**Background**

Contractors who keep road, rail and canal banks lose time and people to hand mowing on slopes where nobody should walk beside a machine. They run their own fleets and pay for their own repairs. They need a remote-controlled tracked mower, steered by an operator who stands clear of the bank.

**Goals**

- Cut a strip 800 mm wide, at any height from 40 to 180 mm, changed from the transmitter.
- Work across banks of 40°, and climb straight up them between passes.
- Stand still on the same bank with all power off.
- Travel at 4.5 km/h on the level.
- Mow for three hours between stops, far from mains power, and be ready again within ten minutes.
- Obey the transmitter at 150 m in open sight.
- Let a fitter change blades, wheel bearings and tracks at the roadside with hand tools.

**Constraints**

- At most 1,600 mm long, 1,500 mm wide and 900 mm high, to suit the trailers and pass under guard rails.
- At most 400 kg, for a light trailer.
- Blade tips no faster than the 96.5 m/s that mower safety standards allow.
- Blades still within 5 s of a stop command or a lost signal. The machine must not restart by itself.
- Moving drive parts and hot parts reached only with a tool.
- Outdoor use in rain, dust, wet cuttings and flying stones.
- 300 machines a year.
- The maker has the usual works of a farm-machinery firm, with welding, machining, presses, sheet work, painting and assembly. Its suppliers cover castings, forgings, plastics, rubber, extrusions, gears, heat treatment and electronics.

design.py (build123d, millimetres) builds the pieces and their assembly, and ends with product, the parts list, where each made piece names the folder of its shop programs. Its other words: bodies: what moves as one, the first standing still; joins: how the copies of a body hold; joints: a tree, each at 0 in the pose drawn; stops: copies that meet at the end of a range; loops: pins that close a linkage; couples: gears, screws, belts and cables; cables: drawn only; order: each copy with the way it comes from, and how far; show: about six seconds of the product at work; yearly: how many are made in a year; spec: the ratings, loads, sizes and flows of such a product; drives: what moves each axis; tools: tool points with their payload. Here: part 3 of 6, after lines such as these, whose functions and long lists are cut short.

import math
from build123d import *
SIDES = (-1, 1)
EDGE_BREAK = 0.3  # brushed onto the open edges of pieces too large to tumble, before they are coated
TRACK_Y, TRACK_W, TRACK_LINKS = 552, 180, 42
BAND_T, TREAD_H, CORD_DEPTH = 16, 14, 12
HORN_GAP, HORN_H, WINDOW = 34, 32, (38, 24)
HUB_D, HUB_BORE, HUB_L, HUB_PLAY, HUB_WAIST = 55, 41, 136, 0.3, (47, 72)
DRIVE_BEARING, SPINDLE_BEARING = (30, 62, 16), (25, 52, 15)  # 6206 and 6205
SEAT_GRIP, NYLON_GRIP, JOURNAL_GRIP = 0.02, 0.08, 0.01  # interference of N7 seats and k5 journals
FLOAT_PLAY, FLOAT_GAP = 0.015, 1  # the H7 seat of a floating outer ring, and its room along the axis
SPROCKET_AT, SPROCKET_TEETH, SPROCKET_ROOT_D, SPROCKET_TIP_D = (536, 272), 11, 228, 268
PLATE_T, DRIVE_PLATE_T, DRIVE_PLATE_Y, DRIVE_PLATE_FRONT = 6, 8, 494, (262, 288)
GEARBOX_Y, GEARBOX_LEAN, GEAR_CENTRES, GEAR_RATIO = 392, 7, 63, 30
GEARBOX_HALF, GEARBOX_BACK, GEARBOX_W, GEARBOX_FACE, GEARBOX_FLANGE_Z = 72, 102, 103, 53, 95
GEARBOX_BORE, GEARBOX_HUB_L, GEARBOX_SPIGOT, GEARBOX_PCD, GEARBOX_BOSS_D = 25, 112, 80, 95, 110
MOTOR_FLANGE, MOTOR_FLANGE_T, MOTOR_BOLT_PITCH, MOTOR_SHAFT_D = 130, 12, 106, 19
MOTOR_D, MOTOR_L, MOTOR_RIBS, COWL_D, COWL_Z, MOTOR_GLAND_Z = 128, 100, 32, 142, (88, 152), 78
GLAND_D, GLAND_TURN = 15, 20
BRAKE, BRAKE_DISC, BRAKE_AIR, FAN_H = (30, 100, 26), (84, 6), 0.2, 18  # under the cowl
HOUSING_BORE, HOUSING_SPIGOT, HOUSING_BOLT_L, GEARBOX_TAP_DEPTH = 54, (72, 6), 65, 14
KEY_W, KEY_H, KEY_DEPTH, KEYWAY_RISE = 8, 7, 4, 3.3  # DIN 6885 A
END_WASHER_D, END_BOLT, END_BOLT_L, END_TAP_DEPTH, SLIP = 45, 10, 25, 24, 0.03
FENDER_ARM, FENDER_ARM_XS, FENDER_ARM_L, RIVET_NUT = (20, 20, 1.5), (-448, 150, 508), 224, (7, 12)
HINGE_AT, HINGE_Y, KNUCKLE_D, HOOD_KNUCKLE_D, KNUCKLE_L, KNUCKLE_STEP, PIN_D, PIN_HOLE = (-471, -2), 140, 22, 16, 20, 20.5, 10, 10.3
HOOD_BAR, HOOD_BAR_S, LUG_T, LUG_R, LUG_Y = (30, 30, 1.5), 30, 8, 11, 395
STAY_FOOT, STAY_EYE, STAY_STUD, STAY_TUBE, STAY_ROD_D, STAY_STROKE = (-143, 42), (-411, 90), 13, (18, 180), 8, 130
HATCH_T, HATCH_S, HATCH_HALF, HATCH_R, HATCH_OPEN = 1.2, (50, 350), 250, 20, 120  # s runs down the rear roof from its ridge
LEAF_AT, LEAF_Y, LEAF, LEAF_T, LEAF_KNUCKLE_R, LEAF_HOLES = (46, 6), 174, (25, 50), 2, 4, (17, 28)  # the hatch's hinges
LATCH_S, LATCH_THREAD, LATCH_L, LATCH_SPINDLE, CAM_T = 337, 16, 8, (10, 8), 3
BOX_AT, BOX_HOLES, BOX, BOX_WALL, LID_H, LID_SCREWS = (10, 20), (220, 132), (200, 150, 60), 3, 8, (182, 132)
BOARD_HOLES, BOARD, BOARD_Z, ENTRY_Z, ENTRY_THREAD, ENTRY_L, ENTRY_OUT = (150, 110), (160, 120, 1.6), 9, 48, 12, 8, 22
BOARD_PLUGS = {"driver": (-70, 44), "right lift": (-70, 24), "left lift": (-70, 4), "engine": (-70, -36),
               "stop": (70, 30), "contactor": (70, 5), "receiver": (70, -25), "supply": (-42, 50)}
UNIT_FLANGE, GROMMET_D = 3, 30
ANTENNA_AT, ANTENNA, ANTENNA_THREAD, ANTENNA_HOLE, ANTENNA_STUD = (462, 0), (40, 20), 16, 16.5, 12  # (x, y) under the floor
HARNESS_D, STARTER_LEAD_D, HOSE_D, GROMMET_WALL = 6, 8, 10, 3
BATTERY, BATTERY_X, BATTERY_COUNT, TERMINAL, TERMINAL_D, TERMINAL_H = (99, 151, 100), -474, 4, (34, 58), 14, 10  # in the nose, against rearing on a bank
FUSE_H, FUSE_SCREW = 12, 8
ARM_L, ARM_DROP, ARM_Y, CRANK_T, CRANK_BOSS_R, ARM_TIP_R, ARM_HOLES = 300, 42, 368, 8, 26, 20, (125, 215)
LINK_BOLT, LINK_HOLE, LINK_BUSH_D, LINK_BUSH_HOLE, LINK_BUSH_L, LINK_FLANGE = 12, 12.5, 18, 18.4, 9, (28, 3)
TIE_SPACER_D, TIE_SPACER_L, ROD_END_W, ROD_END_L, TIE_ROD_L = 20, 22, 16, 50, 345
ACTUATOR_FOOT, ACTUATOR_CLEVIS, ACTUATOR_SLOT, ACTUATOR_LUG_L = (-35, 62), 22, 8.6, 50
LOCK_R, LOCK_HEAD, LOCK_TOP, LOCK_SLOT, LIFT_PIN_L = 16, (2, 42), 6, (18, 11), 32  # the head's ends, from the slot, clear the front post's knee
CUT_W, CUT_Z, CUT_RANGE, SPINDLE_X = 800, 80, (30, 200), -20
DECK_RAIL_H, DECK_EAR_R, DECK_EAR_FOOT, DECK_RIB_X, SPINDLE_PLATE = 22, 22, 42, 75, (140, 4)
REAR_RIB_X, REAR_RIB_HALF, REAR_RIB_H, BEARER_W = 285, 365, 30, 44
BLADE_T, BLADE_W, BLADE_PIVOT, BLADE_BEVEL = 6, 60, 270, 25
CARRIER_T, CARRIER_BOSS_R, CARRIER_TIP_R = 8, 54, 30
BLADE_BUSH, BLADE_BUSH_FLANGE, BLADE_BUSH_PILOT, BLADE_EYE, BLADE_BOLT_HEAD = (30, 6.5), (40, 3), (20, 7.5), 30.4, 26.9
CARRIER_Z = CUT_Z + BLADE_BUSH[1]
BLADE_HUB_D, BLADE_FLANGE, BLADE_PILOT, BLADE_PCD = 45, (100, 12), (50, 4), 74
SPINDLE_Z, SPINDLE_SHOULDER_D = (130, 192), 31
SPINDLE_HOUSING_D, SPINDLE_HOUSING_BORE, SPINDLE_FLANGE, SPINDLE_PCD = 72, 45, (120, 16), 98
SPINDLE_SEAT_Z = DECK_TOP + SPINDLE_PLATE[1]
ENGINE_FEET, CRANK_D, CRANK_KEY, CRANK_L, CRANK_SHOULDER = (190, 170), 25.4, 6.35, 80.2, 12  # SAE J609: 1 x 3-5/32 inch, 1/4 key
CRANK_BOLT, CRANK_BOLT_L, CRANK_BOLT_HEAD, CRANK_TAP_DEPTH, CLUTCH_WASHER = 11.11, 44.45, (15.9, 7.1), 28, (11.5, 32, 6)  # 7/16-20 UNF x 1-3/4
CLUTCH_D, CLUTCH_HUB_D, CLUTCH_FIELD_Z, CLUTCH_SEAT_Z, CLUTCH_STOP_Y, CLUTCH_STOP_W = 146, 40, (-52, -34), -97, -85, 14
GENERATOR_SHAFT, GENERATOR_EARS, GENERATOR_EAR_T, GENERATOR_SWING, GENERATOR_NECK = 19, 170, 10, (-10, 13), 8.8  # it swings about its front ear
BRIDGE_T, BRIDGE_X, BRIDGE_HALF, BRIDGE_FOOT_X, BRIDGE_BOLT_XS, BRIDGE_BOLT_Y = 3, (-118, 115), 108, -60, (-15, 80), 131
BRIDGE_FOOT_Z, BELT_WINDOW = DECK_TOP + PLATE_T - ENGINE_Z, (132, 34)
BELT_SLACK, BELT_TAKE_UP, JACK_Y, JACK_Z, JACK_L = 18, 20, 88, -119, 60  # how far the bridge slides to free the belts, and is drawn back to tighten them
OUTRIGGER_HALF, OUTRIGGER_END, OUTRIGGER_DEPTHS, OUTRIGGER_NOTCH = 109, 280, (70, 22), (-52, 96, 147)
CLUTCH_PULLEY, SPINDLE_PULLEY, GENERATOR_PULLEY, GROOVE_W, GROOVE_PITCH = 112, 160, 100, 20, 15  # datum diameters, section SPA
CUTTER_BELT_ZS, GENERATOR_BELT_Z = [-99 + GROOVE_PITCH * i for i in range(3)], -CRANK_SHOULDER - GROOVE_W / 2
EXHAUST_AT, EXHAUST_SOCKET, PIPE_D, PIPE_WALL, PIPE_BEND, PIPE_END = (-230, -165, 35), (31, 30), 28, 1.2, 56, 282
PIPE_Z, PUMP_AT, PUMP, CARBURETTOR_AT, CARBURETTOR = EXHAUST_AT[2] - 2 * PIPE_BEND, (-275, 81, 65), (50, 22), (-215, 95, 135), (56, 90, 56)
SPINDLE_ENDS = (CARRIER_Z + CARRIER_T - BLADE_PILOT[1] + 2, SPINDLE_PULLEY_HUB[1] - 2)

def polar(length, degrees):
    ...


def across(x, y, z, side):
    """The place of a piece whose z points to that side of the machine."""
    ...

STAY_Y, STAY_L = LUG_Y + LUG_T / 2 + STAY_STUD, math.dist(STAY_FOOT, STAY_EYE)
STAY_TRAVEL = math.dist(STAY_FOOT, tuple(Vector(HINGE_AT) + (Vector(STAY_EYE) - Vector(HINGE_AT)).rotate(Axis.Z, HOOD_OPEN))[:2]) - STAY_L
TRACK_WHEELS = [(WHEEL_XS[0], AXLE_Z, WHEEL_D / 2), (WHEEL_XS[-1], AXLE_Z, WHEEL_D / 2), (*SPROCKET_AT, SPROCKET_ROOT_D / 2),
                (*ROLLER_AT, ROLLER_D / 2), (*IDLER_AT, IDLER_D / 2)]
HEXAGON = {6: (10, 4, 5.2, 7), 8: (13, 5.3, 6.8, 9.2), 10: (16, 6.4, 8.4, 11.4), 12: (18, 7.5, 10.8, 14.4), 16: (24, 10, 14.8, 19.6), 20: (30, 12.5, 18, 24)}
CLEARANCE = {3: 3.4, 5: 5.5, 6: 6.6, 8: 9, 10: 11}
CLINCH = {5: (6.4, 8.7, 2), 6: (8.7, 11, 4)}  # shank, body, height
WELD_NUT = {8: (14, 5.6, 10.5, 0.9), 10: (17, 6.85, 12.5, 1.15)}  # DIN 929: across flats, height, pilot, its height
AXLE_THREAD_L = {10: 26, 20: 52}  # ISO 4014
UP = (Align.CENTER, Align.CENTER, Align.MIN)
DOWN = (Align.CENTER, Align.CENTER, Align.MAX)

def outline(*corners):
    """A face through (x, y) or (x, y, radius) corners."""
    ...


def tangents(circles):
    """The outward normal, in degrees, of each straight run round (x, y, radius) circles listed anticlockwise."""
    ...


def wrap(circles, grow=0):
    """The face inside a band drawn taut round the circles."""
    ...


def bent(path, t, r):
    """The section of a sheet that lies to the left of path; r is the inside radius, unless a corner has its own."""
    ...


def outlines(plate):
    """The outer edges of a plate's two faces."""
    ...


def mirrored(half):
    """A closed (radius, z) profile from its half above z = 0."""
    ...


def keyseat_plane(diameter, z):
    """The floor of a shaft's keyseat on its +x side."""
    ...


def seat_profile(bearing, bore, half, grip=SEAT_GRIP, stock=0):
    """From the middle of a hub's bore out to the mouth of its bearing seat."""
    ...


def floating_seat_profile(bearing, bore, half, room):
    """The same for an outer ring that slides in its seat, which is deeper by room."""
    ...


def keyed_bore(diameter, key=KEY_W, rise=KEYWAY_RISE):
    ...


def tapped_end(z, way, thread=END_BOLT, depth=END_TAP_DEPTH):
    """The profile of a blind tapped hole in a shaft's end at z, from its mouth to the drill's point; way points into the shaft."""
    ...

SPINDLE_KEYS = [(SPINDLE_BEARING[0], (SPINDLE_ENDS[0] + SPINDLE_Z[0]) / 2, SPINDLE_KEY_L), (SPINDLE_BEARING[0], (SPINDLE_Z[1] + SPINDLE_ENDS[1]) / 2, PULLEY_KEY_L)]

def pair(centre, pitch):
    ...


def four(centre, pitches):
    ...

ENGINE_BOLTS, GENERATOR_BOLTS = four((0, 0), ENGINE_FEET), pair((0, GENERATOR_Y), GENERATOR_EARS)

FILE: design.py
WEB_NUTS, CLUTCH_LEAD_Z = [*pair((0, JACK_Z), 2 * JACK_Y), (-JACK_Y, PIPE_Z)], sum(CLUTCH_FIELD_Z) / 2  # two jack screws, and the tail pipe's bolt


def make_engine_bridge():
    """Carries the engine over the clutch. Its walls stand along the belts' pull, and its feet slide in their slots."""
    (front, rear), half, toe, foot = BRIDGE_X, BRIDGE_HALF, BRIDGE_BOLT_Y + BEARER_W / 2, BRIDGE_FOOT_Z
    with BuildPart() as bridge:
        with BuildSketch(Plane.YZ.offset(front)):
            add(bent([(-toe, foot), (-half, foot), (-half, -BRIDGE_T), (half, -BRIDGE_T), (half, foot), (toe, foot)], BRIDGE_T, 1.5 * BRIDGE_T))
        extrude(amount=rear - front)
        with BuildSketch(Plane.XZ):  # steps over the deck's rib
            add(outline((front, foot), (BRIDGE_FOOT_X, foot), (BRIDGE_FOOT_X, foot + DECK_RAIL_H, 5), (front, foot + DECK_RAIL_H)))
        extrude(amount=toe, both=True, mode=Mode.SUBTRACT)
        with BuildSketch(Plane.XZ.offset(-toe)):  # lets the generator's belt out
            RectangleRounded(BELT_WINDOW[0], 2 * BELT_WINDOW[1], 6)
        extrude(amount=toe - half + 10, mode=Mode.SUBTRACT)
        with BuildSketch():
            with Locations(*[(x + (BELT_SLACK - BELT_TAKE_UP) / 2, s * BRIDGE_BOLT_Y) for x in BRIDGE_BOLT_XS for s in SIDES]):
                SlotCenterToCenter(BELT_SLACK + BELT_TAKE_UP, CLEARANCE[10])
            with Locations(*ENGINE_BOLTS):
                Circle(CLEARANCE[10] / 2)
            Circle(40)
        extrude(amount=foot, mode=Mode.SUBTRACT)
    return bridge.part


def make_bridge_web():
    """Closes the bridge's rear end against racking, and carries the jack screws' nuts."""
    half, corner = BRIDGE_HALF, 2 * BRIDGE_T
    with BuildPart() as web:
        with BuildSketch(Plane.YZ):
            add(outline((-half, BRIDGE_FOOT_Z, 2), (half, BRIDGE_FOOT_Z, 2), (half, -BRIDGE_T, corner), (-half, -BRIDGE_T, corner)))
            with Locations(*WEB_NUTS):
                Circle(WELD_NUT[10][2] / 2, mode=Mode.SUBTRACT)
            with Locations((0, CLUTCH_LEAD_Z)):
                Circle(HARNESS_D / 2 + GROMMET_WALL, mode=Mode.SUBTRACT)
        extrude(amount=-BRIDGE_T)
    return web.part


def make_generator_outrigger():
    """Stands out from the bridge's right wall. The generator swings in its arc to tighten the belt; the notch lets a socket down to the bridge's bolts."""
    root, half, (deep, shallow), (left, right, notch) = BRIDGE_HALF + BRIDGE_T, OUTRIGGER_HALF, OUTRIGGER_DEPTHS, OUTRIGGER_NOTCH
    with BuildPart() as outrigger:
        with BuildSketch(Plane.XZ.offset(-root)):
            add(bent([(-half, -deep), (-half, -BRIDGE_T), (half, -BRIDGE_T), (half, -deep)], BRIDGE_T, 1.5 * BRIDGE_T))
        extrude(amount=root - OUTRIGGER_END)
        with BuildSketch(Plane.YZ):
            add(outline((root + 10, -deep), (OUTRIGGER_END, -deep), (OUTRIGGER_END, -shallow)))
        extrude(amount=2 * half, both=True, mode=Mode.SUBTRACT)
        with BuildSketch():
            add(outline((left, root), (right, root), (right, notch, 8), (left, notch, 8)))
            with Locations(GENERATOR_BOLTS[0]):
                Rectangle(GENERATOR_NECK, GENERATOR_NECK)
            for radius, width in ((GENERATOR_EARS, GENERATOR_NECK + 0.6), (GENERATOR_EARS / 2, 34)):
                SlotArc(Edge.make_three_point_arc(*[Vector(GENERATOR_BOLTS[0]) + Vector(polar(radius, a)) for a in (GENERATOR_SWING[0] - 1, 0, GENERATOR_SWING[1] + 1)]), width)
        extrude(amount=-BRIDGE_T, mode=Mode.SUBTRACT)
    return outrigger.part


def make_clutch_stop():
    """Hangs under the bridge, loose in the slot of the clutch's field, and takes its braking torque."""
    tip, neck = CLUTCH_FIELD_Z[1] - 12, CLUTCH_FIELD_Z[1] + 6
    with BuildPart() as stop:
        with BuildSketch(Plane.XZ):
            half = [(CLUTCH_STOP_W / 2, tip, 3), (CLUTCH_STOP_W / 2, neck, 5), (20, -BRIDGE_T - 5), (20, -BRIDGE_T)]
            add(outline(*half, *[(-p[0], *p[1:]) for p in half[::-1]]))
        extrude(amount=PLATE_T / 2, both=True)
    return stop.part

def make_tail_pipe():
    """Leads the exhaust from the silencer's socket out past the deck's rear edge."""
    x, y, top = EXHAUST_AT
    with BuildPart() as pipe:
        with BuildLine() as path:
            FilletPolyline((x, y, top), (x, y, PIPE_Z), (PIPE_END, y, PIPE_Z), radius=PIPE_BEND)
        with BuildSketch(Plane(EXHAUST_AT)):
            Circle(PIPE_D / 2)
            Circle(PIPE_D / 2 - PIPE_WALL, mode=Mode.SUBTRACT)
        sweep(path=path.line)
    return pipe.part


def make_pipe_bracket():
    with BuildPart() as bracket:
        with BuildSketch(Plane.YZ):
            add(wrap([(EXHAUST_AT[1], PIPE_Z, PIPE_D / 2 + 7), (*WEB_NUTS[2], 13)]))
            with Locations((EXHAUST_AT[1], PIPE_Z)):
                Circle((PIPE_D + HUB_PLAY) / 2, mode=Mode.SUBTRACT)
            with Locations(WEB_NUTS[2]):
                Circle(CLEARANCE[10] / 2, mode=Mode.SUBTRACT)
        extrude(amount=BRIDGE_T)
    return bracket.part


def make_spindle_housing():
    """z = 0 is midway between its bearings. The upper one is pressed in and carries the cutter; the lower one floats."""
    half, seat, barrel = (SPINDLE_Z[1] - SPINDLE_Z[0]) / 2, SPINDLE_SEAT_Z - sum(SPINDLE_Z) / 2, SPINDLE_HOUSING_D / 2
    lower = [(r, -z) for r, z in floating_seat_profile(SPINDLE_BEARING, SPINDLE_HOUSING_BORE, half, FLOAT_GAP)[1:]]
    inside = seat_profile(SPINDLE_BEARING, SPINDLE_HOUSING_BORE, half)[1:][::-1] + lower
    flange, top = SPINDLE_FLANGE[0] / 2, seat + SPINDLE_FLANGE[1]
    with BuildPart() as housing:
        with BuildSketch(Plane.XZ):
            add(outline(*inside, (barrel - 1, -half), (barrel, 1 - half), (barrel, seat), (flange - 1, seat), (flange, seat + 1), (flange, top - 1), (flange - 1, top),
                        (barrel, top), (barrel, half - 1), (barrel - 1, half)))
        revolve(axis=Axis.Z)
        with PolarLocations(SPINDLE_PCD / 2, 4, 45):
            Hole(8 / 2)
    return housing.part


def spindle_profile():
    """The outside from the bottom up, at its height in the product."""
    journal, slip, shoulder, width = (SPINDLE_BEARING[0] + JOURNAL_GRIP) / 2, (SPINDLE_BEARING[0] - SLIP) / 2, SPINDLE_SHOULDER_D / 2, SPINDLE_BEARING[2]
    low, high = [[(slip - 1, end), (slip, end + way), (slip, face - way), (journal, face), (journal, face + way * width),
                  (shoulder - 0.5, face + way * width), (shoulder, face + way * (width + 0.5))] for way, end, face in zip((1, -1), SPINDLE_ENDS, SPINDLE_Z)]
    return low + high[::-1]


def make_spindle():
    with BuildPart() as spindle:
        with BuildSketch(Plane.XZ):
            add(outline(*tapped_end(SPINDLE_ENDS[0], 1)[::-1], *spindle_profile(), *tapped_end(SPINDLE_ENDS[1], -1)))
        revolve(axis=Axis.Z)
        for diameter, z, length in SPINDLE_KEYS:
            with BuildSketch(keyseat_plane(diameter, z)):
                SlotOverall(length, KEY_W)
            extrude(amount=KEY_H, mode=Mode.SUBTRACT)
    return spindle.part


def make_blade_hub():
    """z = 0 is the face that the carrier bolts to; its nose bears on the bearing's inner ring."""
    top, pilot, flange, boss, bore = SPINDLE_Z[0] - CARRIER_Z - CARRIER_T, BLADE_PILOT[0] / 2 - 0.1, BLADE_FLANGE[0] / 2, BLADE_HUB_D / 2, SPINDLE_BEARING[0] / 2
    low, nose = -BLADE_PILOT[1], 16.5
    with BuildPart() as hub:
        with BuildSketch(Plane.XZ):
            add(outline((bore, low + 0.5), (bore + 0.5, low), (pilot - 0.5, low), (pilot, low + 0.5), (pilot, 0), (flange - 1, 0), (flange, 1), (flange, BLADE_FLANGE[1] - 1),
                        (flange - 1, BLADE_FLANGE[1]), (boss, BLADE_FLANGE[1], 2), (boss, top - 3), (boss - 1, top - 2), (nose, top - 2), (nose, top), (bore + 0.5, top), (bore, top - 0.5)))
        revolve(axis=Axis.Z)
        extrude(keyed_bore(2 * bore), top, both=True, mode=Mode.SUBTRACT)
        with PolarLocations(BLADE_PCD / 2, 4, 45):
            Hole(10 / 2)
    return hub.part


def make_blade_carrier(brushed=True):
    with BuildPart() as carrier:
        with BuildSketch():
            add(wrap([(BLADE_PIVOT, 0, CARRIER_TIP_R), (0, 0, CARRIER_BOSS_R), (-BLADE_PIVOT, 0, CARRIER_TIP_R), (0, 0, CARRIER_BOSS_R)]))
            Circle(BLADE_PILOT[0] / 2, mode=Mode.SUBTRACT)
            with PolarLocations(BLADE_PCD / 2, 4, 45):
                Circle(CLEARANCE[10] / 2, mode=Mode.SUBTRACT)
            with PolarLocations(BLADE_PIVOT, 2):
                Circle(BLADE_BUSH_PILOT[0] / 2, mode=Mode.SUBTRACT)
        extrude(amount=CARRIER_T)
        if brushed:
            chamfer(outlines(carrier.part), EDGE_BREAK)
    return carrier.part


def make_blade_bush(stock=0):
    """Hardened; the blade swings on it, and its pilot takes the blade's pull into the carrier. stock is left on both rounds for grinding."""
    flange, journal, pilot = BLADE_BUSH_FLANGE[0] / 2, BLADE_BUSH[0] / 2 + stock, (BLADE_BUSH_PILOT[0] - SLIP) / 2 + stock
    low, shoulder, top, sunk = -BLADE_BUSH_FLANGE[1], BLADE_BUSH[1], BLADE_BUSH[1] + BLADE_BUSH_PILOT[1], (BLADE_BOLT_HEAD - LINK_HOLE) / 2
    with BuildPart() as bush:
        with BuildSketch(Plane.XZ):
            add(outline((BLADE_BOLT_HEAD / 2, low), (flange - 1, low), (flange, low + 1), (flange, 0), (journal, 0), (journal, shoulder - 0.5 - stock), (journal - 0.5 - stock, shoulder),
                        (pilot, shoulder), (pilot, top - 0.5 - stock), (pilot - 0.5 - stock, top), (LINK_HOLE / 2, top), (LINK_HOLE / 2, low + sunk)))
        revolve(axis=Axis.Z)
    return bush.part


BLADE_REACH = round(math.sqrt((CUT_W / 2) ** 2 - (BLADE_W / 2) ** 2)) - BLADE_PIVOT


def make_blade_blank():
    with BuildPart() as blank:
        with BuildSketch():
            add(wrap([(0, 0, BLADE_W / 2), (BLADE_REACH, -BLADE_W / 2, 0), (BLADE_REACH, BLADE_W / 2, 0)]))
            Circle(BLADE_EYE / 2, mode=Mode.SUBTRACT)
        extrude(amount=BLADE_T)
    return blank.part


def make_blade():
    """Swings on its bush; the leading edge is bevelled along its whole length."""
    run = BLADE_T / math.tan(math.radians(BLADE_BEVEL))
    with BuildPart() as blade:
        add(make_blade_blank())
        with BuildSketch(Plane.YZ):
            add(outline((-BLADE_W / 2, 0), (run - BLADE_W / 2, BLADE_T), (-BLADE_W / 2, BLADE_T)))
        extrude(amount=2 * BLADE_REACH, both=True, mode=Mode.SUBTRACT)
    return blade.part


# ================================================================ Standard parts

def make_hexagon(across_flats, height):
    corner = across_flats / math.sqrt(3)
    with BuildPart() as hexagon:
        with BuildSketch():
            RegularPolygon(corner, 6)
        extrude(amount=height)
        with BuildSketch(Plane.XZ):
            drop = 0.8 * (corner + 0.1 - across_flats / 2)
            add(outline((0, 0), (across_flats / 2, 0), (corner + 0.1, drop), (corner + 0.1, height - drop), (across_flats / 2, height), (0, height)))
        revolve(axis=Axis.Z, mode=Mode.INTERSECT)
    return hexagon.part


def make_shank(d, length):
    with BuildPart() as shank:
        Cylinder(d / 2, length, align=DOWN)
        chamfer(shank.edges().sort_by(Axis.Z)[0], min(0.6, 0.12 * d))
    return shank.part


def make_bolt(d, length, head=None):
    with BuildPart() as bolt:
        add(make_hexagon(*(head or HEXAGON[d][:2])))
        add(make_shank(d, length))
    return bolt.part


def make_blade_bolt(length):
    """ISO 10642, M12."""
    with BuildPart() as screw:
        Cone(LINK_BOLT / 2, BLADE_BOLT_HEAD / 2, (BLADE_BOLT_HEAD - LINK_BOLT) / 2, align=DOWN)
        add(make_shank(LINK_BOLT, length))
        with BuildSketch():
            RegularPolygon(8 / 2, 6, major_radius=False)
        extrude(amount=-4.3, mode=Mode.SUBTRACT)
    return screw.part


def make_cup_square_bolt(length):
    """ISO 8678, M8: its square neck keeps it from turning."""
    with BuildPart() as bolt:
        with BuildSketch(Plane.XZ):
            add(outline((0, 0), (8.75, 0), (8.75, 1), (5, 4.8, 6), (0, 4.8)))
        revolve(axis=Axis.Z)
        Box(8.4, 8.4, 2.7, align=DOWN)
        add(make_shank(8, length))
    return bolt.part


def make_axle_bolt(d, length):
    """ISO 4014: the bearings sit on its plain shank."""
    with BuildPart() as bolt:
        add(make_hexagon(*HEXAGON[d][:2]))
        Cylinder(d / 2 - 0.05, length - AXLE_THREAD_L[d], align=DOWN)
        with Locations((0, 0, AXLE_THREAD_L[d] - length)):
            add(make_shank(d, AXLE_THREAD_L[d]))
    return bolt.part


def make_cap_screw(d, length):
    head, key = {5: (8.5, 4), 6: (10, 5), 8: (13, 6), 10: (16, 8)}[d]
    with BuildPart() as screw:
        Cylinder(head / 2, d, align=UP)
        chamfer(screw.edges().sort_by(Axis.Z)[-1], d / 10)
        add(make_shank(d, length))
        with BuildSketch(Plane.XY.offset(d)):
            RegularPolygon(key / 2, 6, major_radius=False)
        extrude(amount=-0.55 * d, mode=Mode.SUBTRACT)
    return screw.part


def make_button_screw(d, length):
    head, height, key = {3: (5.6, 2.4, 2), 5: (9.5, 2.75, 3), 6: (10.5, 3.3, 4), 8: (14, 4.4, 5)}[d]
    with BuildPart() as screw:
        with BuildSketch(Plane.XZ):
            add(outline((0, 0), (head / 2, 0), (head / 2, 0.3 * height), (0.33 * head, height, 0.25 * head), (0, height)))
        revolve(axis=Axis.Z)
        add(make_shank(d, length))
        with BuildSketch(Plane.XY.offset(height)):
            RegularPolygon(key / 2, 6, major_radius=False)
        extrude(amount=-0.6 * height, mode=Mode.SUBTRACT)
    return screw.part


def make_nut(d, height=None):
    with BuildPart() as nut:
        add(make_hexagon(HEXAGON[d][0], height or HEXAGON[d][2]))
        Hole(d / 2)
    return nut.part


def make_weld_nut(d):
    flats, height, pilot, pilot_h = WELD_NUT[d]
    with BuildPart() as nut:
        add(make_hexagon(flats, height))
        Cylinder(pilot / 2 - 0.1, pilot_h, align=DOWN)
        Hole(d / 2)
    return nut.part


def make_rivet_nut():  # without its thin head and the fold that sets it
    outside, length = RIVET_NUT
    with BuildPart() as nut:
        Cylinder(outside / 2, length, align=DOWN)
        CounterBoreHole(5 / 2, 5.3 / 2, length / 2)
    return nut.part


def make_lock_nut(d):
    flats, _, height, overall = HEXAGON[d]
    with BuildPart() as nut:
        add(make_hexagon(flats, height))
        with Locations((0, 0, height)):
            Cone(0.47 * flats, 0.4 * flats, overall - height, align=UP)
        Hole(d / 2)
    return nut.part


def make_ring(bore, outside, width):
    with BuildPart() as ring:
        Cylinder(outside / 2, width, align=UP)
        Hole(bore / 2)
    return ring.part


def make_bearing_ring(bearing, outer):
    bore, outside, width = bearing
    land, ridge, play = bore / 2 + 0.16 * (outside - bore), 0.15 * (outside - bore), 0.3 * outer
    raceway = [(land + play, 0), (land + play, 0.3 * width - play / 3), (land + ridge + play, 0.3 * width - play / 3),
               (land + ridge + play, 0.7 * width + play / 3), (land + play, 0.7 * width + play / 3), (land + play, width)]
    back = (outside if outer else bore) / 2
    with BuildPart() as ring:
        with BuildSketch(Plane.XZ):
            add(outline(*raceway, (back, width), (back, 0)))
        revolve(axis=Axis.Z)
    return ring.part


def make_clinch_nut(d):
    shank, body, height = CLINCH[d]
    with BuildPart() as nut:
        Cylinder(body / 2, height, align=UP)
        Cylinder(shank / 2, 0.9, align=DOWN)
        Hole(d / 2)
    return nut.part


def make_key(length):
    """Lies on a keyseat's floor."""
    with BuildPart() as key:
        with BuildSketch():
            SlotOverall(length, KEY_W)
        extrude(amount=KEY_H)
    return key.part


def make_clevis_pin(grip):
    with BuildPart() as pin:
        with BuildSketch(Plane.XZ):
            add(outline((0, 3), (6.5, 3), (7.5, 2), (7.5, 0), (5, 0), (5, -grip), (4, -grip), (4, -grip - 1.05), (5, -grip - 1.05), (5, -grip - 3), (4, -grip - 4), (0, -grip - 4)))
        revolve(axis=Axis.Z)
    return pin.part


def make_lift_pin():
    """Its sprung ring snaps in behind the lock, where it is kept, or behind the arm, which is as thick; z = 0 is under its head."""
    with BuildPart() as pin:
        Cylinder(9, 12, align=UP)
        add(make_shank(PIN_D, LIFT_PIN_L))
        with Locations((0, 0, -CRANK_T - 1)):
            Torus(PIN_D / 2, 1)
    return pin.part


def make_e_clip():
    with BuildPart() as clip:
        add(make_ring(8, 16, 1))
        Box(10, 6.6, 2, align=(Align.MIN, Align.CENTER, Align.MIN), mode=Mode.SUBTRACT)
    return clip.part


def make_threaded_rod(d, length):
    with BuildPart() as rod:
        add(make_shank(d, length))
    return rod.part


def make_grommet(bore, sheet):
    """About the middle of its sheet; it is pushed in from +z."""
    with BuildPart() as grommet:
        with BuildSketch(Plane.XZ):
            inside, r, face = bore / 2, bore / 2 + GROMMET_WALL, sheet / 2
            add(outline((inside, face + 2, 0.9), (r + 3, face + 2, 0.9), (r + 3, face), (r, face), (r, -face), (r + 1.2, -face), (r - 0.5, -face - 3), (inside, -face - 3, 0.9)))
        revolve(axis=Axis.Z)
    return grommet.part


def make_cable_gland():
    with BuildPart() as gland:
        with BuildSketch(Plane.XZ):
            r = ENTRY_THREAD / 2
            add(outline((0, -ENTRY_L), (r, -ENTRY_L), (r, 5.5), (8.35, 5.5), (8.35, 16), (7.95, 17.1), (r, ENTRY_OUT), (0, ENTRY_OUT)))
        revolve(axis=Axis.Z)
        add(make_hexagon(15, 3.5))
        Hole(3)
    return gland.part


def make_ball_stud():
    """DIN 71803, 10 ball on M8; z = 0 is the face that it is screwed against."""
    with BuildPart() as stud:
        add(make_shank(8, LUG_T))
        add(make_hexagon(13, 3))
        Cylinder(3, STAY_STUD - 2, align=UP)
        with Locations((0, 0, STAY_STUD)):
            Sphere(5)
    return stud.part


# ================================================================ Bought units

def track_planes(start):
    """A plane on the track's inner face at every link pitch, start pitches after the window over the sprocket's rear tooth."""
    normals, runs = tangents(TRACK_WHEELS), []
    for i, (x, z, r) in enumerate(TRACK_WHEELS):
        x1, z1, r1 = TRACK_WHEELS[(i + 1) % len(TRACK_WHEELS)]
        runs.append((math.radians((normals[i] - normals[i - 1]) % 360) * (r + CORD_DEPTH), x, z, r, normals[i - 1], True))
        runs.append((math.sqrt((x1 - x) ** 2 + (z1 - z) ** 2 - (r1 - r) ** 2), x, z, r, normals[i], False))
    loop, planes = sum(run[0] for run in runs), []
    first = sum(run[0] for run in runs[:4]) + math.radians((180 / SPROCKET_TEETH - normals[1]) % 360) * (SPROCKET_ROOT_D / 2 + CORD_DEPTH)
    for link in range(TRACK_LINKS):
        s = (first + (link + start) * loop / TRACK_LINKS) % loop
        for length, x, z, r, normal, on_wheel in runs:
            if s < length:
                break
            s -= length
        normal += math.degrees(s / (r + CORD_DEPTH)) * on_wheel
        out, along = Vector(polar(1, normal)[0], 0, polar(1, normal)[1]), Vector(polar(1, normal + 90)[0], 0, polar(1, normal + 90)[1])
        planes.append(Plane(Vector(x, 0, z) + out * r + along * s * (not on_wheel), x_dir=along, z_dir=out))
    return planes


def make_tread_block(side):
    """One chevron block of the tread, with its four sipes."""
    with BuildPart() as block:
        for z, half, inner, outer in ((BAND_T - 5, 21, 13, TRACK_W / 2 - 0.5), (BAND_T + TREAD_H, 11, 19, TRACK_W / 2 - 6)):
            spine = [(-6, inner), (-6, 27), (7, 42), (7, 52), (-6, 68), (-6, outer)]
            with BuildSketch(Plane.XY.offset(z)):
                add(outline(*([(x + half, side * y) for x, y in spine] + [(x - half, side * y) for x, y in spine[::-1]])[::side]))
        loft(ruled=True)
        with Locations(*[(0, side * y, BAND_T + TREAD_H) for y in (31, 44, 56, 72)]):
            Box(60, 3, 4, mode=Mode.SUBTRACT)
    return block.part


def make_guide_horn():
    with BuildPart() as horn:
        with BuildSketch(Plane.XY.offset(2)):
            Rectangle(30, 16)
        with BuildSketch(Plane.XY.offset(-HORN_H)):
            Rectangle(12, 8)
        loft(ruled=True)
    return horn.part


def make_track():  # drawn taut round the wheels
    with BuildPart() as track:
        with BuildSketch(Plane.XZ):
            add(wrap(TRACK_WHEELS, BAND_T))
            add(wrap(TRACK_WHEELS), mode=Mode.SUBTRACT)
        extrude(amount=TRACK_W / 2, both=True)
        with Locations(*track_planes(0)):
            Box(*WINDOW, 3 * BAND_T, mode=Mode.SUBTRACT)
        with Locations(*track_planes(0.5)):
            with Locations(*[(0, s * (HORN_GAP / 2 + 8), 0) for s in SIDES]):
                add(make_guide_horn())
        for side in SIDES:
            with Locations(*track_planes(side / 4)):
                add(make_tread_block(side))
        split(bisect_by=Plane.XY)
    return track.part


OUTPUT_BEARING, OUTPUT_BEARING_Z, GEARBOX_SEAL, GEARBOX_SEAL_Z = (45.1, 75, 16), 27, (44.6, 66, 8), 46
WORM_BEARINGS = [((20.1, 47, 14), -62), ((35.1, 62, 14), 54)]
MOTOR_BEARING, MOTOR_BEARING_ZS = (19.1, 42, 12), (2, 86)
MOTOR_BOLTS = four((0, 0), (MOTOR_BOLT_PITCH, MOTOR_BOLT_PITCH))
GEARBOX_TAPS = [polar(GEARBOX_PCD / 2, 45 * k) for k in range(8)]


def make_gearbox_case():
    """About the output's axis, which lies along y; the worm stands along z behind it."""
    half, back, side, middle = GEARBOX_HALF, GEARBOX_BACK, GEARBOX_W / 2, (GEARBOX_BACK - GEARBOX_HALF) / 2
    with BuildPart() as case:
        with Locations((middle, 0, 0)):
            Box(half + back - 16, 68, 2 * half - 12)
            with GridLocations(half + back - 14, 2 * side - 15, 2, 2):  # corner posts
                Box(14, 15, 2 * half)
            with Locations(*[(0, s * 39, t * (half - 4)) for s in SIDES for t in SIDES]):
                Box(half + back - 20, 12, 8)
            with Locations(*[(s * (half + back - 14) / 2, 0, t * (half - 5)) for s in SIDES for t in SIDES]):
                Box(12, 2 * side - 4, 8)
            with GridLocations(half + back - 16, 14, 2, 5):  # cooling ribs
                Box(12, 4, 2 * half - 8)
            with GridLocations(half + back - 22, 0, 2, 1):
                Box(6, 2 * side - 12, 2 * half - 8)
        with Locations((half - 10, 0, 0), (half + 3, 0, 0)):
            Box(4, 2 * side - 12, 2 * half - 8)
        with Locations((GEAR_CENTRES, 0, -half + 3)):
            Cylinder(37, half + GEARBOX_FLANGE_Z - 6, align=UP)
        with BuildSketch(Plane.XY.offset(GEARBOX_FLANGE_Z)):
            with Locations((GEAR_CENTRES, 0)):
                RectangleRounded(MOTOR_FLANGE, MOTOR_FLANGE, 8)
                with Locations(*MOTOR_BOLTS):
                    Circle(CLEARANCE[8] / 2, mode=Mode.SUBTRACT)
        extrude(amount=-9)
        with Locations(Plane.XZ):
            Cylinder(GEARBOX_BOSS_D / 2, 2 * GEARBOX_FACE)
            Cylinder(GEARBOX_SPIGOT / 2 - 0.02, 2 * GEARBOX_FACE + 5)
            with PolarLocations(62, 4, 45):
                Box(36, 4, 88)
        with BuildSketch(*[Plane(across(0, s * GEARBOX_FACE, 0, s)) for s in SIDES]):  # pockets between the flange's holes
            with PolarLocations(GEARBOX_PCD / 2, 8, 22.5):
                SlotOverall(20, 7, rotation=90)
        extrude(amount=-6, mode=Mode.SUBTRACT)
        with Locations(Plane((back - 9, 0, 28), z_dir=(1, 0, 0))):  # oil plug
            Cylinder(12, 9, align=UP)
            add(make_hexagon(17, 14))
        with BuildSketch(Plane.YZ.offset(back)):  # foot slots
            with GridLocations(2 * side - 15, 100, 2, 2):
                SlotOverall(16, 8, rotation=90)
        extrude(amount=-12, mode=Mode.SUBTRACT)
        with BuildSketch(Plane.XY):  # the wheel's room, bearing seats and seal seats
            add(outline(*mirrored([(0, GEARBOX_HUB_L), (GEARBOX_SEAL[1] / 2, GEARBOX_HUB_L), (GEARBOX_SEAL[1] / 2, OUTPUT_BEARING_Z + OUTPUT_BEARING[2]),
                                   (OUTPUT_BEARING[1] / 2, OUTPUT_BEARING_Z + OUTPUT_BEARING[2]), (OUTPUT_BEARING[1] / 2, 24), (56, 24)])))
        revolve(axis=Axis.Y, mode=Mode.SUBTRACT)
        with Locations((GEAR_CENTRES, 0, -64)):
            Cylinder(20, 2 * GEARBOX_FLANGE_Z, align=UP, mode=Mode.SUBTRACT)
        for (_, outside, width), z in WORM_BEARINGS:
            with Locations((GEAR_CENTRES, 0, z)):
                Cylinder(outside / 2, width, align=UP, mode=Mode.SUBTRACT)
        with Locations((GEAR_CENTRES, 0, GEARBOX_FLANGE_Z)):
            Cylinder(30, 8, mode=Mode.SUBTRACT)
        with Locations(*[across(x, s * GEARBOX_FACE, z, s) for x, z in GEARBOX_TAPS for s in SIDES]):
            Cylinder(8 / 2, GEARBOX_TAP_DEPTH, align=DOWN, mode=Mode.SUBTRACT)
    return case.part


def make_worm_wheel():  # wheel and worm are drawn without their teeth
    with BuildPart() as wheel:
        with BuildSketch(Plane.XZ):
            add(outline(*mirrored([(0, GEARBOX_HUB_L / 2), (22.5, GEARBOX_HUB_L / 2), (22.5, OUTPUT_BEARING_Z - 0.2), (27, OUTPUT_BEARING_Z - 0.2), (27, 12), (48.5, 12)])))
        revolve(axis=Axis.Z)
        extrude(keyed_bore(GEARBOX_BORE), GEARBOX_HUB_L, both=True, mode=Mode.SUBTRACT)
    return wheel.part


def make_worm():
    with BuildPart() as worm:
        with BuildSketch(Plane.XZ):
            add(outline((0, -62), (10, -62), (10, -47.8), (12, -47.8), (12, -28), (14, -26), (14, 26), (12, 28), (12, 44), (19.5, 49), (19.5, 53.8), (17.5, 53.8), (17.5, GEARBOX_FLANGE_Z - 6), (0, GEARBOX_FLANGE_Z - 6)))
        revolve(axis=Axis.Z)
        extrude(Pos(0, 0, GEARBOX_FLANGE_Z) * keyed_bore(MOTOR_SHAFT_D, 6, 2.8), -42, mode=Mode.SUBTRACT)
    return worm.part


def make_motor_housing():
    """z = 0 is the face of its flange; the lead leaves on the +y side."""
    with BuildPart() as housing:
        with BuildSketch():
            RectangleRounded(MOTOR_FLANGE, MOTOR_FLANGE, 8)
            with Locations(*MOTOR_BOLTS):
                Circle(8 / 2, mode=Mode.SUBTRACT)
        extrude(amount=MOTOR_FLANGE_T)
        Cylinder(29.95, 3, align=DOWN)
        with BuildSketch(Plane.XY.offset(MOTOR_FLANGE_T)):
            Circle(MOTOR_D / 2 - 7)
            with PolarLocations(MOTOR_D / 2 - 5, MOTOR_RIBS):
                Rectangle(10, 4)
            with PolarLocations(COWL_D / 2 - 10, 4, 45):
                SlotOverall(17, 14)
        extrude(amount=MOTOR_L - MOTOR_FLANGE_T)
        with Locations((0, 0, 16)):
            Cylinder(50, MOTOR_L - 32, align=UP, mode=Mode.SUBTRACT)
        for z in MOTOR_BEARING_ZS:
            with Locations((0, 0, z)):
                Cylinder(MOTOR_BEARING[1] / 2, MOTOR_BEARING[2], align=UP, mode=Mode.SUBTRACT)
        Hole(14)
    return housing.part


def make_motor_stator():
    with BuildPart() as stator:
        add(make_ring(66, 100, 56))
        with PolarLocations(40, 12):
            Box(10, 8, 200, mode=Mode.SUBTRACT)
    return stator.part


def make_motor_rotor():
    fan = MOTOR_L + BRAKE[2] + 2
    with BuildPart() as rotor:
        with Locations((0, 0, -40)):
            Cylinder((MOTOR_SHAFT_D - SLIP) / 2, 40 + fan + FAN_H, align=UP)
        with Locations((MOTOR_SHAFT_D / 2, 0, -23)):
            Box(5, 6, 30)
        with Locations((0, 0, MOTOR_L / 2)):
            Cylinder(32.3, 56)
        with Locations((0, 0, fan)):
            Cylinder(54, 3, align=UP)
            with PolarLocations(31, 8):
                Box(45, 2, FAN_H, align=UP)
    return rotor.part


def make_motor_brake():
    """Its springs clamp the disc against the motor's end shield whenever its coil is dead; drawn released."""
    with BuildPart() as brake:
        add(make_ring(*BRAKE))
        Cylinder(BRAKE_DISC[0] / 2 + 2, BRAKE_DISC[1] + 2 * BRAKE_AIR, align=UP, mode=Mode.SUBTRACT)
    return brake.part


def make_brake_disc():
    return make_ring(MOTOR_SHAFT_D - SLIP, *BRAKE_DISC)


def make_motor_cowl():
    r, (low, high), wall = COWL_D / 2, COWL_Z, 1.5
    with BuildPart() as cowl:
        with BuildSketch(Plane.XZ):
            add(bent([(r, low), (r, high - 24), (r - 9, high), (0, high)], wall, 3))
        revolve(axis=Axis.Z)
        with Locations((0, 0, low)):
            with PolarLocations(r + 0.5, 4, 45):
                Box(3, 18, 24, align=UP)
        with BuildSketch(Plane.XY.offset(high)):
            for radius, count in ((24, 10), (45, 20)):
                with PolarLocations(radius, count):
                    SlotOverall(17, 7)
        extrude(amount=-wall, mode=Mode.SUBTRACT)
    return cowl.part


def make_cowl_screw():
    with BuildPart() as screw:
        Cylinder(4, 3, align=UP)
        fillet(screw.edges().sort_by(Axis.Z)[-1], 2)
        with Locations((0, 0, 3)):
            Box(5, 1, 3, mode=Mode.SUBTRACT)
            Box(1, 5, 3, mode=Mode.SUBTRACT)
    return screw.part


def make_motor_gland():
    """The lead leaves it downward."""
    with BuildPart() as gland:
        Cylinder(GLAND_D / 2, 22, align=UP)
        fillet(gland.edges().sort_by(Axis.Z)[-1], 6)
    return gland.part


def make_engine_block():
    """z = 0 is the sump's mounting face, about the crankshaft; the cylinder points forward."""
    with BuildPart() as block:
        with BuildSketch():
            RectangleRounded(ENGINE_FEET[0] + 40, ENGINE_FEET[1] + 44, 30)
        extrude(amount=45)
        Cylinder(35, 6, align=DOWN)
        with BuildSketch(Plane.XY.offset(45)):
            RectangleRounded(250, 236, 75)
        extrude(amount=160)
        with Locations((-210, 0, 110)):
            Box(190, 104, 104)
            with GridLocations(14, 0, 11, 1):
                Box(4, 140, 136)
        with BuildSketch(Plane((-305, 0, 110), x_dir=(0, 1, 0), z_dir=(-1, 0, 0))):  # valve cover
            RectangleRounded(128, 112, 20)
        extrude(amount=30, taper=12)
        with Locations((-200, -85, 110)):  # exhaust port
            Cylinder(18, 70, rotation=(90, 0, 0))
        with Locations(CARBURETTOR_AT):
            Box(*CARBURETTOR)
        Hole(17.6)
        with Locations((0, 0, 120)):
            Cylinder(92, 110, mode=Mode.SUBTRACT)
        with Locations(*ENGINE_BOLTS):
            Cylinder(10 / 2, 30, align=UP, mode=Mode.SUBTRACT)
    return block.part


def make_engine_shroud():
    """Blower housing with fan screen and air filter."""
    with BuildPart() as shroud:
        with BuildSketch(Plane.XY.offset(205)):
            add(wrap([(0, 0, 162), (-225, 60, 45), (-225, -60, 45)]))
        extrude(amount=88)
        fillet(shroud.edges().group_by(Axis.Z)[-1], 28)
        with Locations((0, 0, 293)):
            Cone(108, 96, 22, align=UP)
        with Locations((-195, 170, 175)):
            Box(130, 60, 150)
        with Locations((-195, 120, 228)):
            Box(90, 60, 40)
        with Locations((0, 0, 205)):
            Cylinder(122, 80, align=UP, mode=Mode.SUBTRACT)
        with BuildSketch(Plane.XY.offset(280)):
            with PolarLocations(60, 20):
                SlotOverall(58, 7)
        extrude(amount=40, mode=Mode.SUBTRACT)
    return shroud.part


def make_engine_silencer():
    with BuildPart() as silencer:
        with BuildSketch(Plane.YZ.offset(-265)):
            with Locations((-165, 100)):
                RectangleRounded(90, 130, 35)
        extrude(amount=215)
        with Locations(EXHAUST_AT):
            Cylinder(EXHAUST_SOCKET[0] / 2, EXHAUST_SOCKET[1], align=DOWN)
            Cylinder((PIPE_D + 0.1) / 2, EXHAUST_SOCKET[1], align=DOWN, mode=Mode.SUBTRACT)
            Cylinder(PIPE_D / 2 - PIPE_WALL, 60, align=UP, mode=Mode.SUBTRACT)
    return silencer.part


def make_pipe_clamp():
    with BuildPart() as clamp:
        with Locations((0, -EXHAUST_SOCKET[0] / 2 - 5, 0)):
            Box(24, 10, 16, align=UP)
        Cylinder(EXHAUST_SOCKET[0] / 2 + 1.5, 16, align=UP)
        Hole(EXHAUST_SOCKET[0] / 2)
    return clamp.part


def make_fuel_pump():
    """A diaphragm pump on the cylinder's side, worked by the crankcase's pulses."""
    with BuildPart() as pump:
        with Locations(PUMP_AT):
            Cylinder(PUMP[0] / 2, PUMP[1], rotation=(90, 0, 0))
        fillet(pump.edges().filter_by(GeomType.CIRCLE).sort_by(Axis.Y)[-1], 4)
    return pump.part


def make_starter_motor():
    with BuildPart() as starter:
        with Locations((35, -153, 75)):
            Cylinder(35, 130, align=UP)
        with Locations((80, -175, 120)):
            Cylinder(20, 70, align=UP)
    return starter.part


GENERATOR_HUB = (-CRANK_SHOULDER - GROOVE_W, -CRANK_SHOULDER)
GENERATOR_END_Z = GENERATOR_HUB[0] + 2


def make_keyed_stub(diameter, key, end):
    """An engine's or generator's shaft below its shoulder, with its key."""
    top = -CRANK_SHOULDER
    with BuildPart() as stub:
        with Locations((0, 0, end)):
            Cylinder((diameter - SLIP) / 2, top - end, align=UP)
        with Locations((diameter / 2, 0, (top + end) / 2)):
            Box(0.8 * key, key, top - end - 4)
    return stub.part


def make_crankshaft():
    with BuildPart() as crank:
        add(make_keyed_stub(CRANK_D, CRANK_KEY, -CRANK_L))
        with Locations((0, 0, -CRANK_SHOULDER)):
            Cylinder(17.5, 250, align=UP)
        with Locations((0, 0, 95), (0, 0, 145)):
            Cylinder(72, 24)
        with Locations((0, 0, 212)):
            Cylinder(112, 45, align=UP)
        with Locations((0, 0, -CRANK_L)):
            Cylinder(CRANK_BOLT / 2, CRANK_TAP_DEPTH, align=UP, mode=Mode.SUBTRACT)
    return crank.part


def make_generator_stator():
    with BuildPart() as stator:
        with BuildSketch():
            Circle(64)
            with PolarLocations(65, 24):
                Rectangle(10, 4)
        extrude(amount=115)
        Cylinder(71, 18, align=UP)
        with BuildSketch():
            SlotCenterToCenter(GENERATOR_EARS, 28)
            with Locations(*pair((0, 0), GENERATOR_EARS)):
                Circle(CLEARANCE[8] / 2, mode=Mode.SUBTRACT)
        extrude(amount=GENERATOR_EAR_T)
        with Locations((0, 0, 22)):
            Cylinder(41, 76, align=UP, mode=Mode.SUBTRACT)
        Cylinder(12.6, 110, align=UP, mode=Mode.SUBTRACT)
    return stator.part


def make_generator_rotor():
    with BuildPart() as rotor:
        add(make_keyed_stub(GENERATOR_SHAFT, 6, GENERATOR_END_Z))
        with Locations((0, 0, -CRANK_SHOULDER)):
            Cylinder(12.5, 120, align=UP)
        with Locations((0, 0, 25)):
            Cylinder(40.3, 70, align=UP)
        with Locations((0, 0, GENERATOR_END_Z)):
            Cylinder(END_BOLT / 2, END_TAP_DEPTH, align=UP, mode=Mode.SUBTRACT)
    return rotor.part


def vee(datum, z, deep):
    """A section SPA groove or belt, 11 wide at the datum radius, 38 degrees; from the outside in and out again."""
    flank = math.tan(math.radians(19))
    return [(datum + 2.75, z - 5.5 - 2.75 * flank), (datum - deep, z - 5.5 + deep * flank), (datum - deep, z + 5.5 - deep * flank), (datum + 2.75, z + 5.5 + 2.75 * flank)]


def grooved_rim(datum, grooves):
    """A pulley's outside from its lower edge to its upper one."""
    rim = datum / 2 + 2.75
    return [(rim, grooves[0] - GROOVE_W / 2), *[p for z in grooves for p in vee(datum / 2, z, 11)], (rim, grooves[-1] + GROOVE_W / 2)]

def make_pulley(datum, grooves, bore, key, rise, hub):
    """hub is the z of its two hub faces."""
    rim, inner = grooved_rim(datum, grooves), datum / 2 - 16
    low, high = rim[0][1], rim[-1][1]
    middle = (low + high) / 2
    with BuildPart() as pulley:
        with BuildSketch(Plane.XZ):
            add(outline((0, hub[0]), (16.5, hub[0]), (23, hub[0] + 2), (23, middle - 4), (inner, middle - 4), (inner, low), *rim,
                        (inner, high), (inner, middle + 4), (23, middle + 4), (23, hub[1]), (0, hub[1])))
        revolve(axis=Axis.Z)
        extrude(Pos(0, 0, low) * keyed_bore(bore, key, rise), high - low, mode=Mode.SUBTRACT)
    return pulley.part


def make_clutch_pulley():
    rim, hub, armature = grooved_rim(CLUTCH_PULLEY, CUTTER_BELT_ZS), CLUTCH_HUB_D / 2, CLUTCH_FIELD_Z[0] - 0.5
    (_, low), (outside, high), top, collar = rim[0], rim[-1], GENERATOR_HUB[0], CLUTCH_FIELD_Z[1] + 0.1
    with BuildPart() as pulley:
        with BuildSketch(Plane.XZ):
            add(outline((0, CLUTCH_SEAT_Z), (23, CLUTCH_SEAT_Z), (23, low), *rim, (CLUTCH_D / 2 - 5, high + 2), (CLUTCH_D / 2 - 5, armature), (hub, armature),
                        (hub, collar), (hub + 3, collar), (hub + 3, top), (0, top)))
        revolve(axis=Axis.Z)
        extrude(keyed_bore(CRANK_D, CRANK_KEY, 2.9), low, mode=Mode.SUBTRACT)
    return pulley.part


def make_clutch_field():
    """The coil, on its own bearing on the hub; with the coil off, springs draw the armature against its brake."""
    low, high = CLUTCH_FIELD_Z
    with BuildPart() as field:
        with Locations((0, 0, low)):
            Cylinder(CLUTCH_D / 2, high - low, align=UP)
        with BuildSketch(Plane.XY.offset(high)):
            add(wrap([(0, 0, 40), (0, CLUTCH_STOP_Y, 17)]))
            with Locations((0, CLUTCH_STOP_Y)):
                Rectangle(CLUTCH_STOP_W + 0.2, PLATE_T + 2, mode=Mode.SUBTRACT)
        extrude(amount=-6)
        Hole(CLUTCH_HUB_D / 2 + 0.05)
    return field.part


def make_belt(circles):
    """A section SPA belt round two datum circles."""
    with BuildPart() as belt:
        for edge in wrap(circles).edges():
            start = edge @ 0
            centre = min(circles, key=lambda c: abs(math.hypot(start.X - c[0], start.Y - c[1]) - c[2]))
            out = (start - Vector(centre[0], centre[1])).normalized()
            sweep(Face(Wire.make_polygon([start + out * r + Vector(0, 0, z) for r, z in vee(0, 0, 6.5)])), edge)
    return belt.part


def make_clevis(way):
    """A fork about a pin along y, open toward way."""
    with BuildPart() as clevis:
        with BuildSketch(Plane.XZ):
            add(wrap([(0, 0, 12), (-way * 27, way * 12, 0), (-way * 27, -way * 12, 0)]))
            Circle(PIN_D / 2 + 0.05, mode=Mode.SUBTRACT)
        extrude(amount=ACTUATOR_CLEVIS / 2, both=True)
        Box(44, ACTUATOR_SLOT, 30, mode=Mode.SUBTRACT)
    return clevis.part


def make_actuator_case():
    """About its rear pin, with the rod along x."""
    with BuildPart() as case:
        add(make_clevis(-1))
        with BuildSketch(Plane.YZ.offset(26)):
            add(wrap([(0, 0, 21), (0, 44, 22)]))
        extrude(amount=42)
        with BuildSketch(Plane.YZ.offset(68)):
            RectangleRounded(38, 38, 10)
        extrude(amount=146)
        with BuildSketch(Plane.YZ.offset(68)):
            with Locations((0, 44)):
                Circle(20)
        extrude(amount=95)
        with BuildSketch(Plane.YZ.offset(44)):
            Circle(11.05)
        extrude(amount=200, mode=Mode.SUBTRACT)
    return case.part


def make_actuator_rod():
    """About its front pin."""
    with BuildPart() as rod:
        add(make_clevis(1))
        with BuildSketch(Plane.YZ.offset(-27)):
            Circle(11)
        extrude(amount=-172)
    return rod.part


def make_ball_socket(way):
    """A stay's end about its ball, with its shank toward way along x; the stud comes from -z."""
    with BuildPart() as socket:
        Cylinder(7.5, 14)
        with Locations(Plane.YZ.offset(way * 13.5)):
            Cylinder(6, 15)
        Sphere(5.05, mode=Mode.SUBTRACT)
        Cylinder(4.2, 8, align=DOWN, mode=Mode.SUBTRACT)
    return socket.part


STAY_GLAND_X = STAY_TUBE[1] - 8


def make_stay_tube():
    """About its ball, with the rod along x."""
    with BuildPart() as tube:
        add(make_ball_socket(1))
        with BuildSketch():
            floor = STAY_GLAND_X - STAY_STROKE - 8
            add(outline((20, 0), (floor, 0), (floor, 7.5), (STAY_GLAND_X, 7.5), (STAY_GLAND_X, STAY_ROD_D / 2 + 0.05), (STAY_TUBE[1], STAY_ROD_D / 2 + 0.05),
                        (STAY_TUBE[1], STAY_TUBE[0] / 2, 2), (20, STAY_TUBE[0] / 2, 2)))
        revolve(axis=Axis.X)
    return tube.part


def make_stay_rod():
    """About its ball; its piston meets the tube's gland when the hood is open."""
    piston = STAY_GLAND_X - STAY_TRAVEL - STAY_L
    with BuildPart() as rod:
        add(make_ball_socket(-1))
        with BuildSketch():
            add(outline((piston - 8, 0), (-20, 0), (-20, STAY_ROD_D / 2), (piston, STAY_ROD_D / 2), (piston, 7.45), (piston - 8, 7.45)))
        revolve(axis=Axis.X)
    return rod.part


def make_rod_end():
    """ISO 12240-4 series K, M12 female; the eye's axis is z."""
    with BuildPart() as eye:
        Cylinder(16, 12)
        with Locations(Plane.YZ.offset(13)):
            Cylinder(8.5, ROD_END_L - 13, align=UP)
        with Locations(Plane.YZ.offset(ROD_END_L)):
            Cylinder(LINK_BOLT / 2, 24, align=DOWN, mode=Mode.SUBTRACT)
        Sphere(11.1, mode=Mode.SUBTRACT)
    return eye.part


def make_rod_end_ball():
    with BuildPart() as ball:
        Sphere(11.05)
        Box(30, 30, ROD_END_W, mode=Mode.INTERSECT)
        Hole(LINK_BOLT / 2)
    return ball.part


def make_battery(size, terminals, tapped=()):
    with BuildPart() as battery:
        with BuildSketch():
            RectangleRounded(size[0], size[1], 4)
        extrude(amount=size[2])
        fillet(battery.edges().filter_by(Plane.XY), 2)
        with Locations(*[(x, y, size[2]) for x, y in terminals]):
            Cylinder(TERMINAL_D / 2, TERMINAL_H, align=UP)
        for x, y in tapped:
            with Locations((x, y, size[2])):
                Cylinder(6 / 2, TERMINAL_H, align=UP, mode=Mode.SUBTRACT)
    return battery.part


def make_terminal_fuse():
    with BuildPart() as fuse:
        add(make_hexagon(16, FUSE_H))
        add(make_shank(6, FUSE_SCREW))
    return fuse.part


def make_pad(length, width, thickness):
    """z = 0 is its sticky face."""
    with BuildPart() as pad:
        Box(length, width, thickness, align=DOWN)
    return pad.part


def make_flanged_unit(flange, body, holes, fins=0):
    """An electrical unit on its mounting flange; its cooling fins end above the row of terminals."""
    with BuildPart() as unit:
        with BuildSketch():
            RectangleRounded(*flange, 4)
            with Locations(*holes):
                Circle(CLEARANCE[5] / 2, mode=Mode.SUBTRACT)
        extrude(amount=UNIT_FLANGE)
        Box(*body, align=UP)
        if fins:
            with Locations((0, 30, body[2])):
                with GridLocations(body[0] / (fins + 1), 0, fins, 1):
                    Box(0.6 * body[0] / (fins + 1), body[1], 20, mode=Mode.SUBTRACT)
    return unit.part


def entry_plane(plug, shift=0):
    """On the outside of the board's box, facing out, in line with a plug: the supply's at the top, the others at the sides."""
    u, v = BOARD_PLUGS[plug]
    if plug == "supply":
        return Plane((u + shift, BOX[1] / 2, ENTRY_Z), x_dir=(0, 0, 1), z_dir=(0, 1, 0))
    return Plane((math.copysign(BOX[0] / 2, u), v, ENTRY_Z), x_dir=(0, 0, 1), z_dir=(u, 0, 0))


SUPPLY_SHIFTS = (-10, 10)  # minus, plus
ENTRIES = [entry_plane(plug, shift) for plug in BOARD_PLUGS for shift in (SUPPLY_SHIFTS if plug == "supply" else (0,))]


def make_board_box():
    with BuildPart() as box:
        with BuildSketch():
            RectangleRounded(*BOX[:2], 8)
        extrude(amount=BOX[2])
        with BuildSketch():
            RectangleRounded(BOX_HOLES[0] + 16, BOX[1], 8)
            with GridLocations(*BOX_HOLES, 2, 2):
                Circle(CLEARANCE[5] / 2, mode=Mode.SUBTRACT)
        extrude(amount=UNIT_FLANGE)
        with BuildSketch(Plane.XY.offset(BOX_WALL)):
            RectangleRounded(BOX[0] - 2 * BOX_WALL, BOX[1] - 2 * BOX_WALL, 5)
            with GridLocations(*LID_SCREWS, 2, 2):
                Rectangle(14, 14, mode=Mode.SUBTRACT)
        extrude(amount=BOX[2], mode=Mode.SUBTRACT)
        with GridLocations(*BOARD_HOLES, 2, 2):
            Cylinder(3.5, BOARD_Z, align=UP)
        with Locations(*[(*p, BOARD_Z) for p in four((0, 0), BOARD_HOLES)]):
            Cylinder(3 / 2, 7.5, align=DOWN, mode=Mode.SUBTRACT)
        with Locations(*[(*p, BOX[2]) for p in four((0, 0), LID_SCREWS)]):
            Cylinder(5 / 2, 12, align=DOWN, mode=Mode.SUBTRACT)
        with Locations(*ENTRIES):
            Cylinder(9, ENTRY_L, align=DOWN)
            Cylinder(ENTRY_THREAD / 2, ENTRY_L, align=DOWN, mode=Mode.SUBTRACT)
    return box.part


def make_box_lid():  # without the gasket in its rim
    with BuildPart() as lid:
        with BuildSketch():
            RectangleRounded(*BOX[:2], 8)
        extrude(amount=LID_H)
        fillet(lid.edges().group_by(Axis.Z)[-1], 2)
        with BuildSketch():
            RectangleRounded(BOX[0] - 2 * BOX_WALL, BOX[1] - 2 * BOX_WALL, 5)
            with GridLocations(*LID_SCREWS, 2, 2):
                Rectangle(14, 14, mode=Mode.SUBTRACT)
        extrude(amount=LID_H - BOX_WALL, mode=Mode.SUBTRACT)
        with GridLocations(*LID_SCREWS, 2, 2):
            Hole(CLEARANCE[5] / 2)
    return lid.part


def make_antenna():
    """A sealed puck outside the steel body: the bay's floor is its ground plane, and its lead comes through the stud."""
    with BuildPart() as antenna:
        Cylinder(ANTENNA[0] / 2, ANTENNA[1], align=UP)
        fillet(antenna.edges().sort_by(Axis.Z)[-1], 8)
        Cylinder(ANTENNA_THREAD / 2, ANTENNA_STUD, align=DOWN)
    return antenna.part


def make_hinge_leaf(way):
    """About the pin of a hatch hinge: way is -1 for the leaf on the roof, and 1 for the hatch's, whose heel stops it when open."""
    r, half, seat = LEAF_KNUCKLE_R, LEAF[1] / 2, HATCH_T * (way > 0) - LEAF_AT[1]
    near, far = (-3, -LEAF[0]) if way < 0 else (-r - 0.5, LEAF[0])
    with BuildPart() as leaf:
        with BuildSketch(Plane.XY.offset(seat)):
            add(outline((-near, -half), (far, -half, 4), (far, half, 4), (-near, half)))
            with Locations(*[(way * LEAF_HOLES[0], s * LEAF_HOLES[1] / 2) for s in SIDES]):
                Circle(CLEARANCE[5] / 2, mode=Mode.SUBTRACT)
        extrude(amount=LEAF_T, dir=(0, 0, 1))
        if way < 0:
            with BuildSketch(*[Plane.XZ.offset(s * 3 * half / 4) for s in SIDES]):
                add(wrap([(0, 0, r), (-3, seat + 1, 0), (3, seat + 1, 0)]))
            extrude(amount=half / 4, both=True)
            Cylinder(2, 2 * half, rotation=(90, 0, 0))
        else:
            with BuildSketch(Plane.XZ):
                add(wrap([(0, 0, r - 0.2), (r + 0.5, seat + LEAF_T - 0.5, 0), (10, seat + LEAF_T - 0.5, 0)]))
                add(Rot(0, 0, -HATCH_OPEN) * outline((0, 0), (-6, -1.5), (-6, -r), (0, 0.5 - r)))
                Circle(2.05, mode=Mode.SUBTRACT)
            extrude(amount=half / 2 - 0.2, both=True)
    return leaf.part


def make_latch_body():
    """z = 0 is the hatch's top."""
    with BuildPart() as body:
        Cylinder(12, 3, align=UP)
        chamfer(body.edges().sort_by(Axis.Z)[-1], 1.5)
        Cylinder(LATCH_THREAD / 2, LATCH_L, align=DOWN)
        Hole(LATCH_SPINDLE[0] / 2 + 0.05)
    return body.part


def latch_flats(play=0):
    with BuildSketch() as flats:
        Circle((LATCH_SPINDLE[0] + play) / 2)
        Rectangle(2 * LATCH_SPINDLE[0], LATCH_SPINDLE[1] + play, mode=Mode.INTERSECT)
    return flats.sketch


CAM_Z = -LATCH_L - 0.1
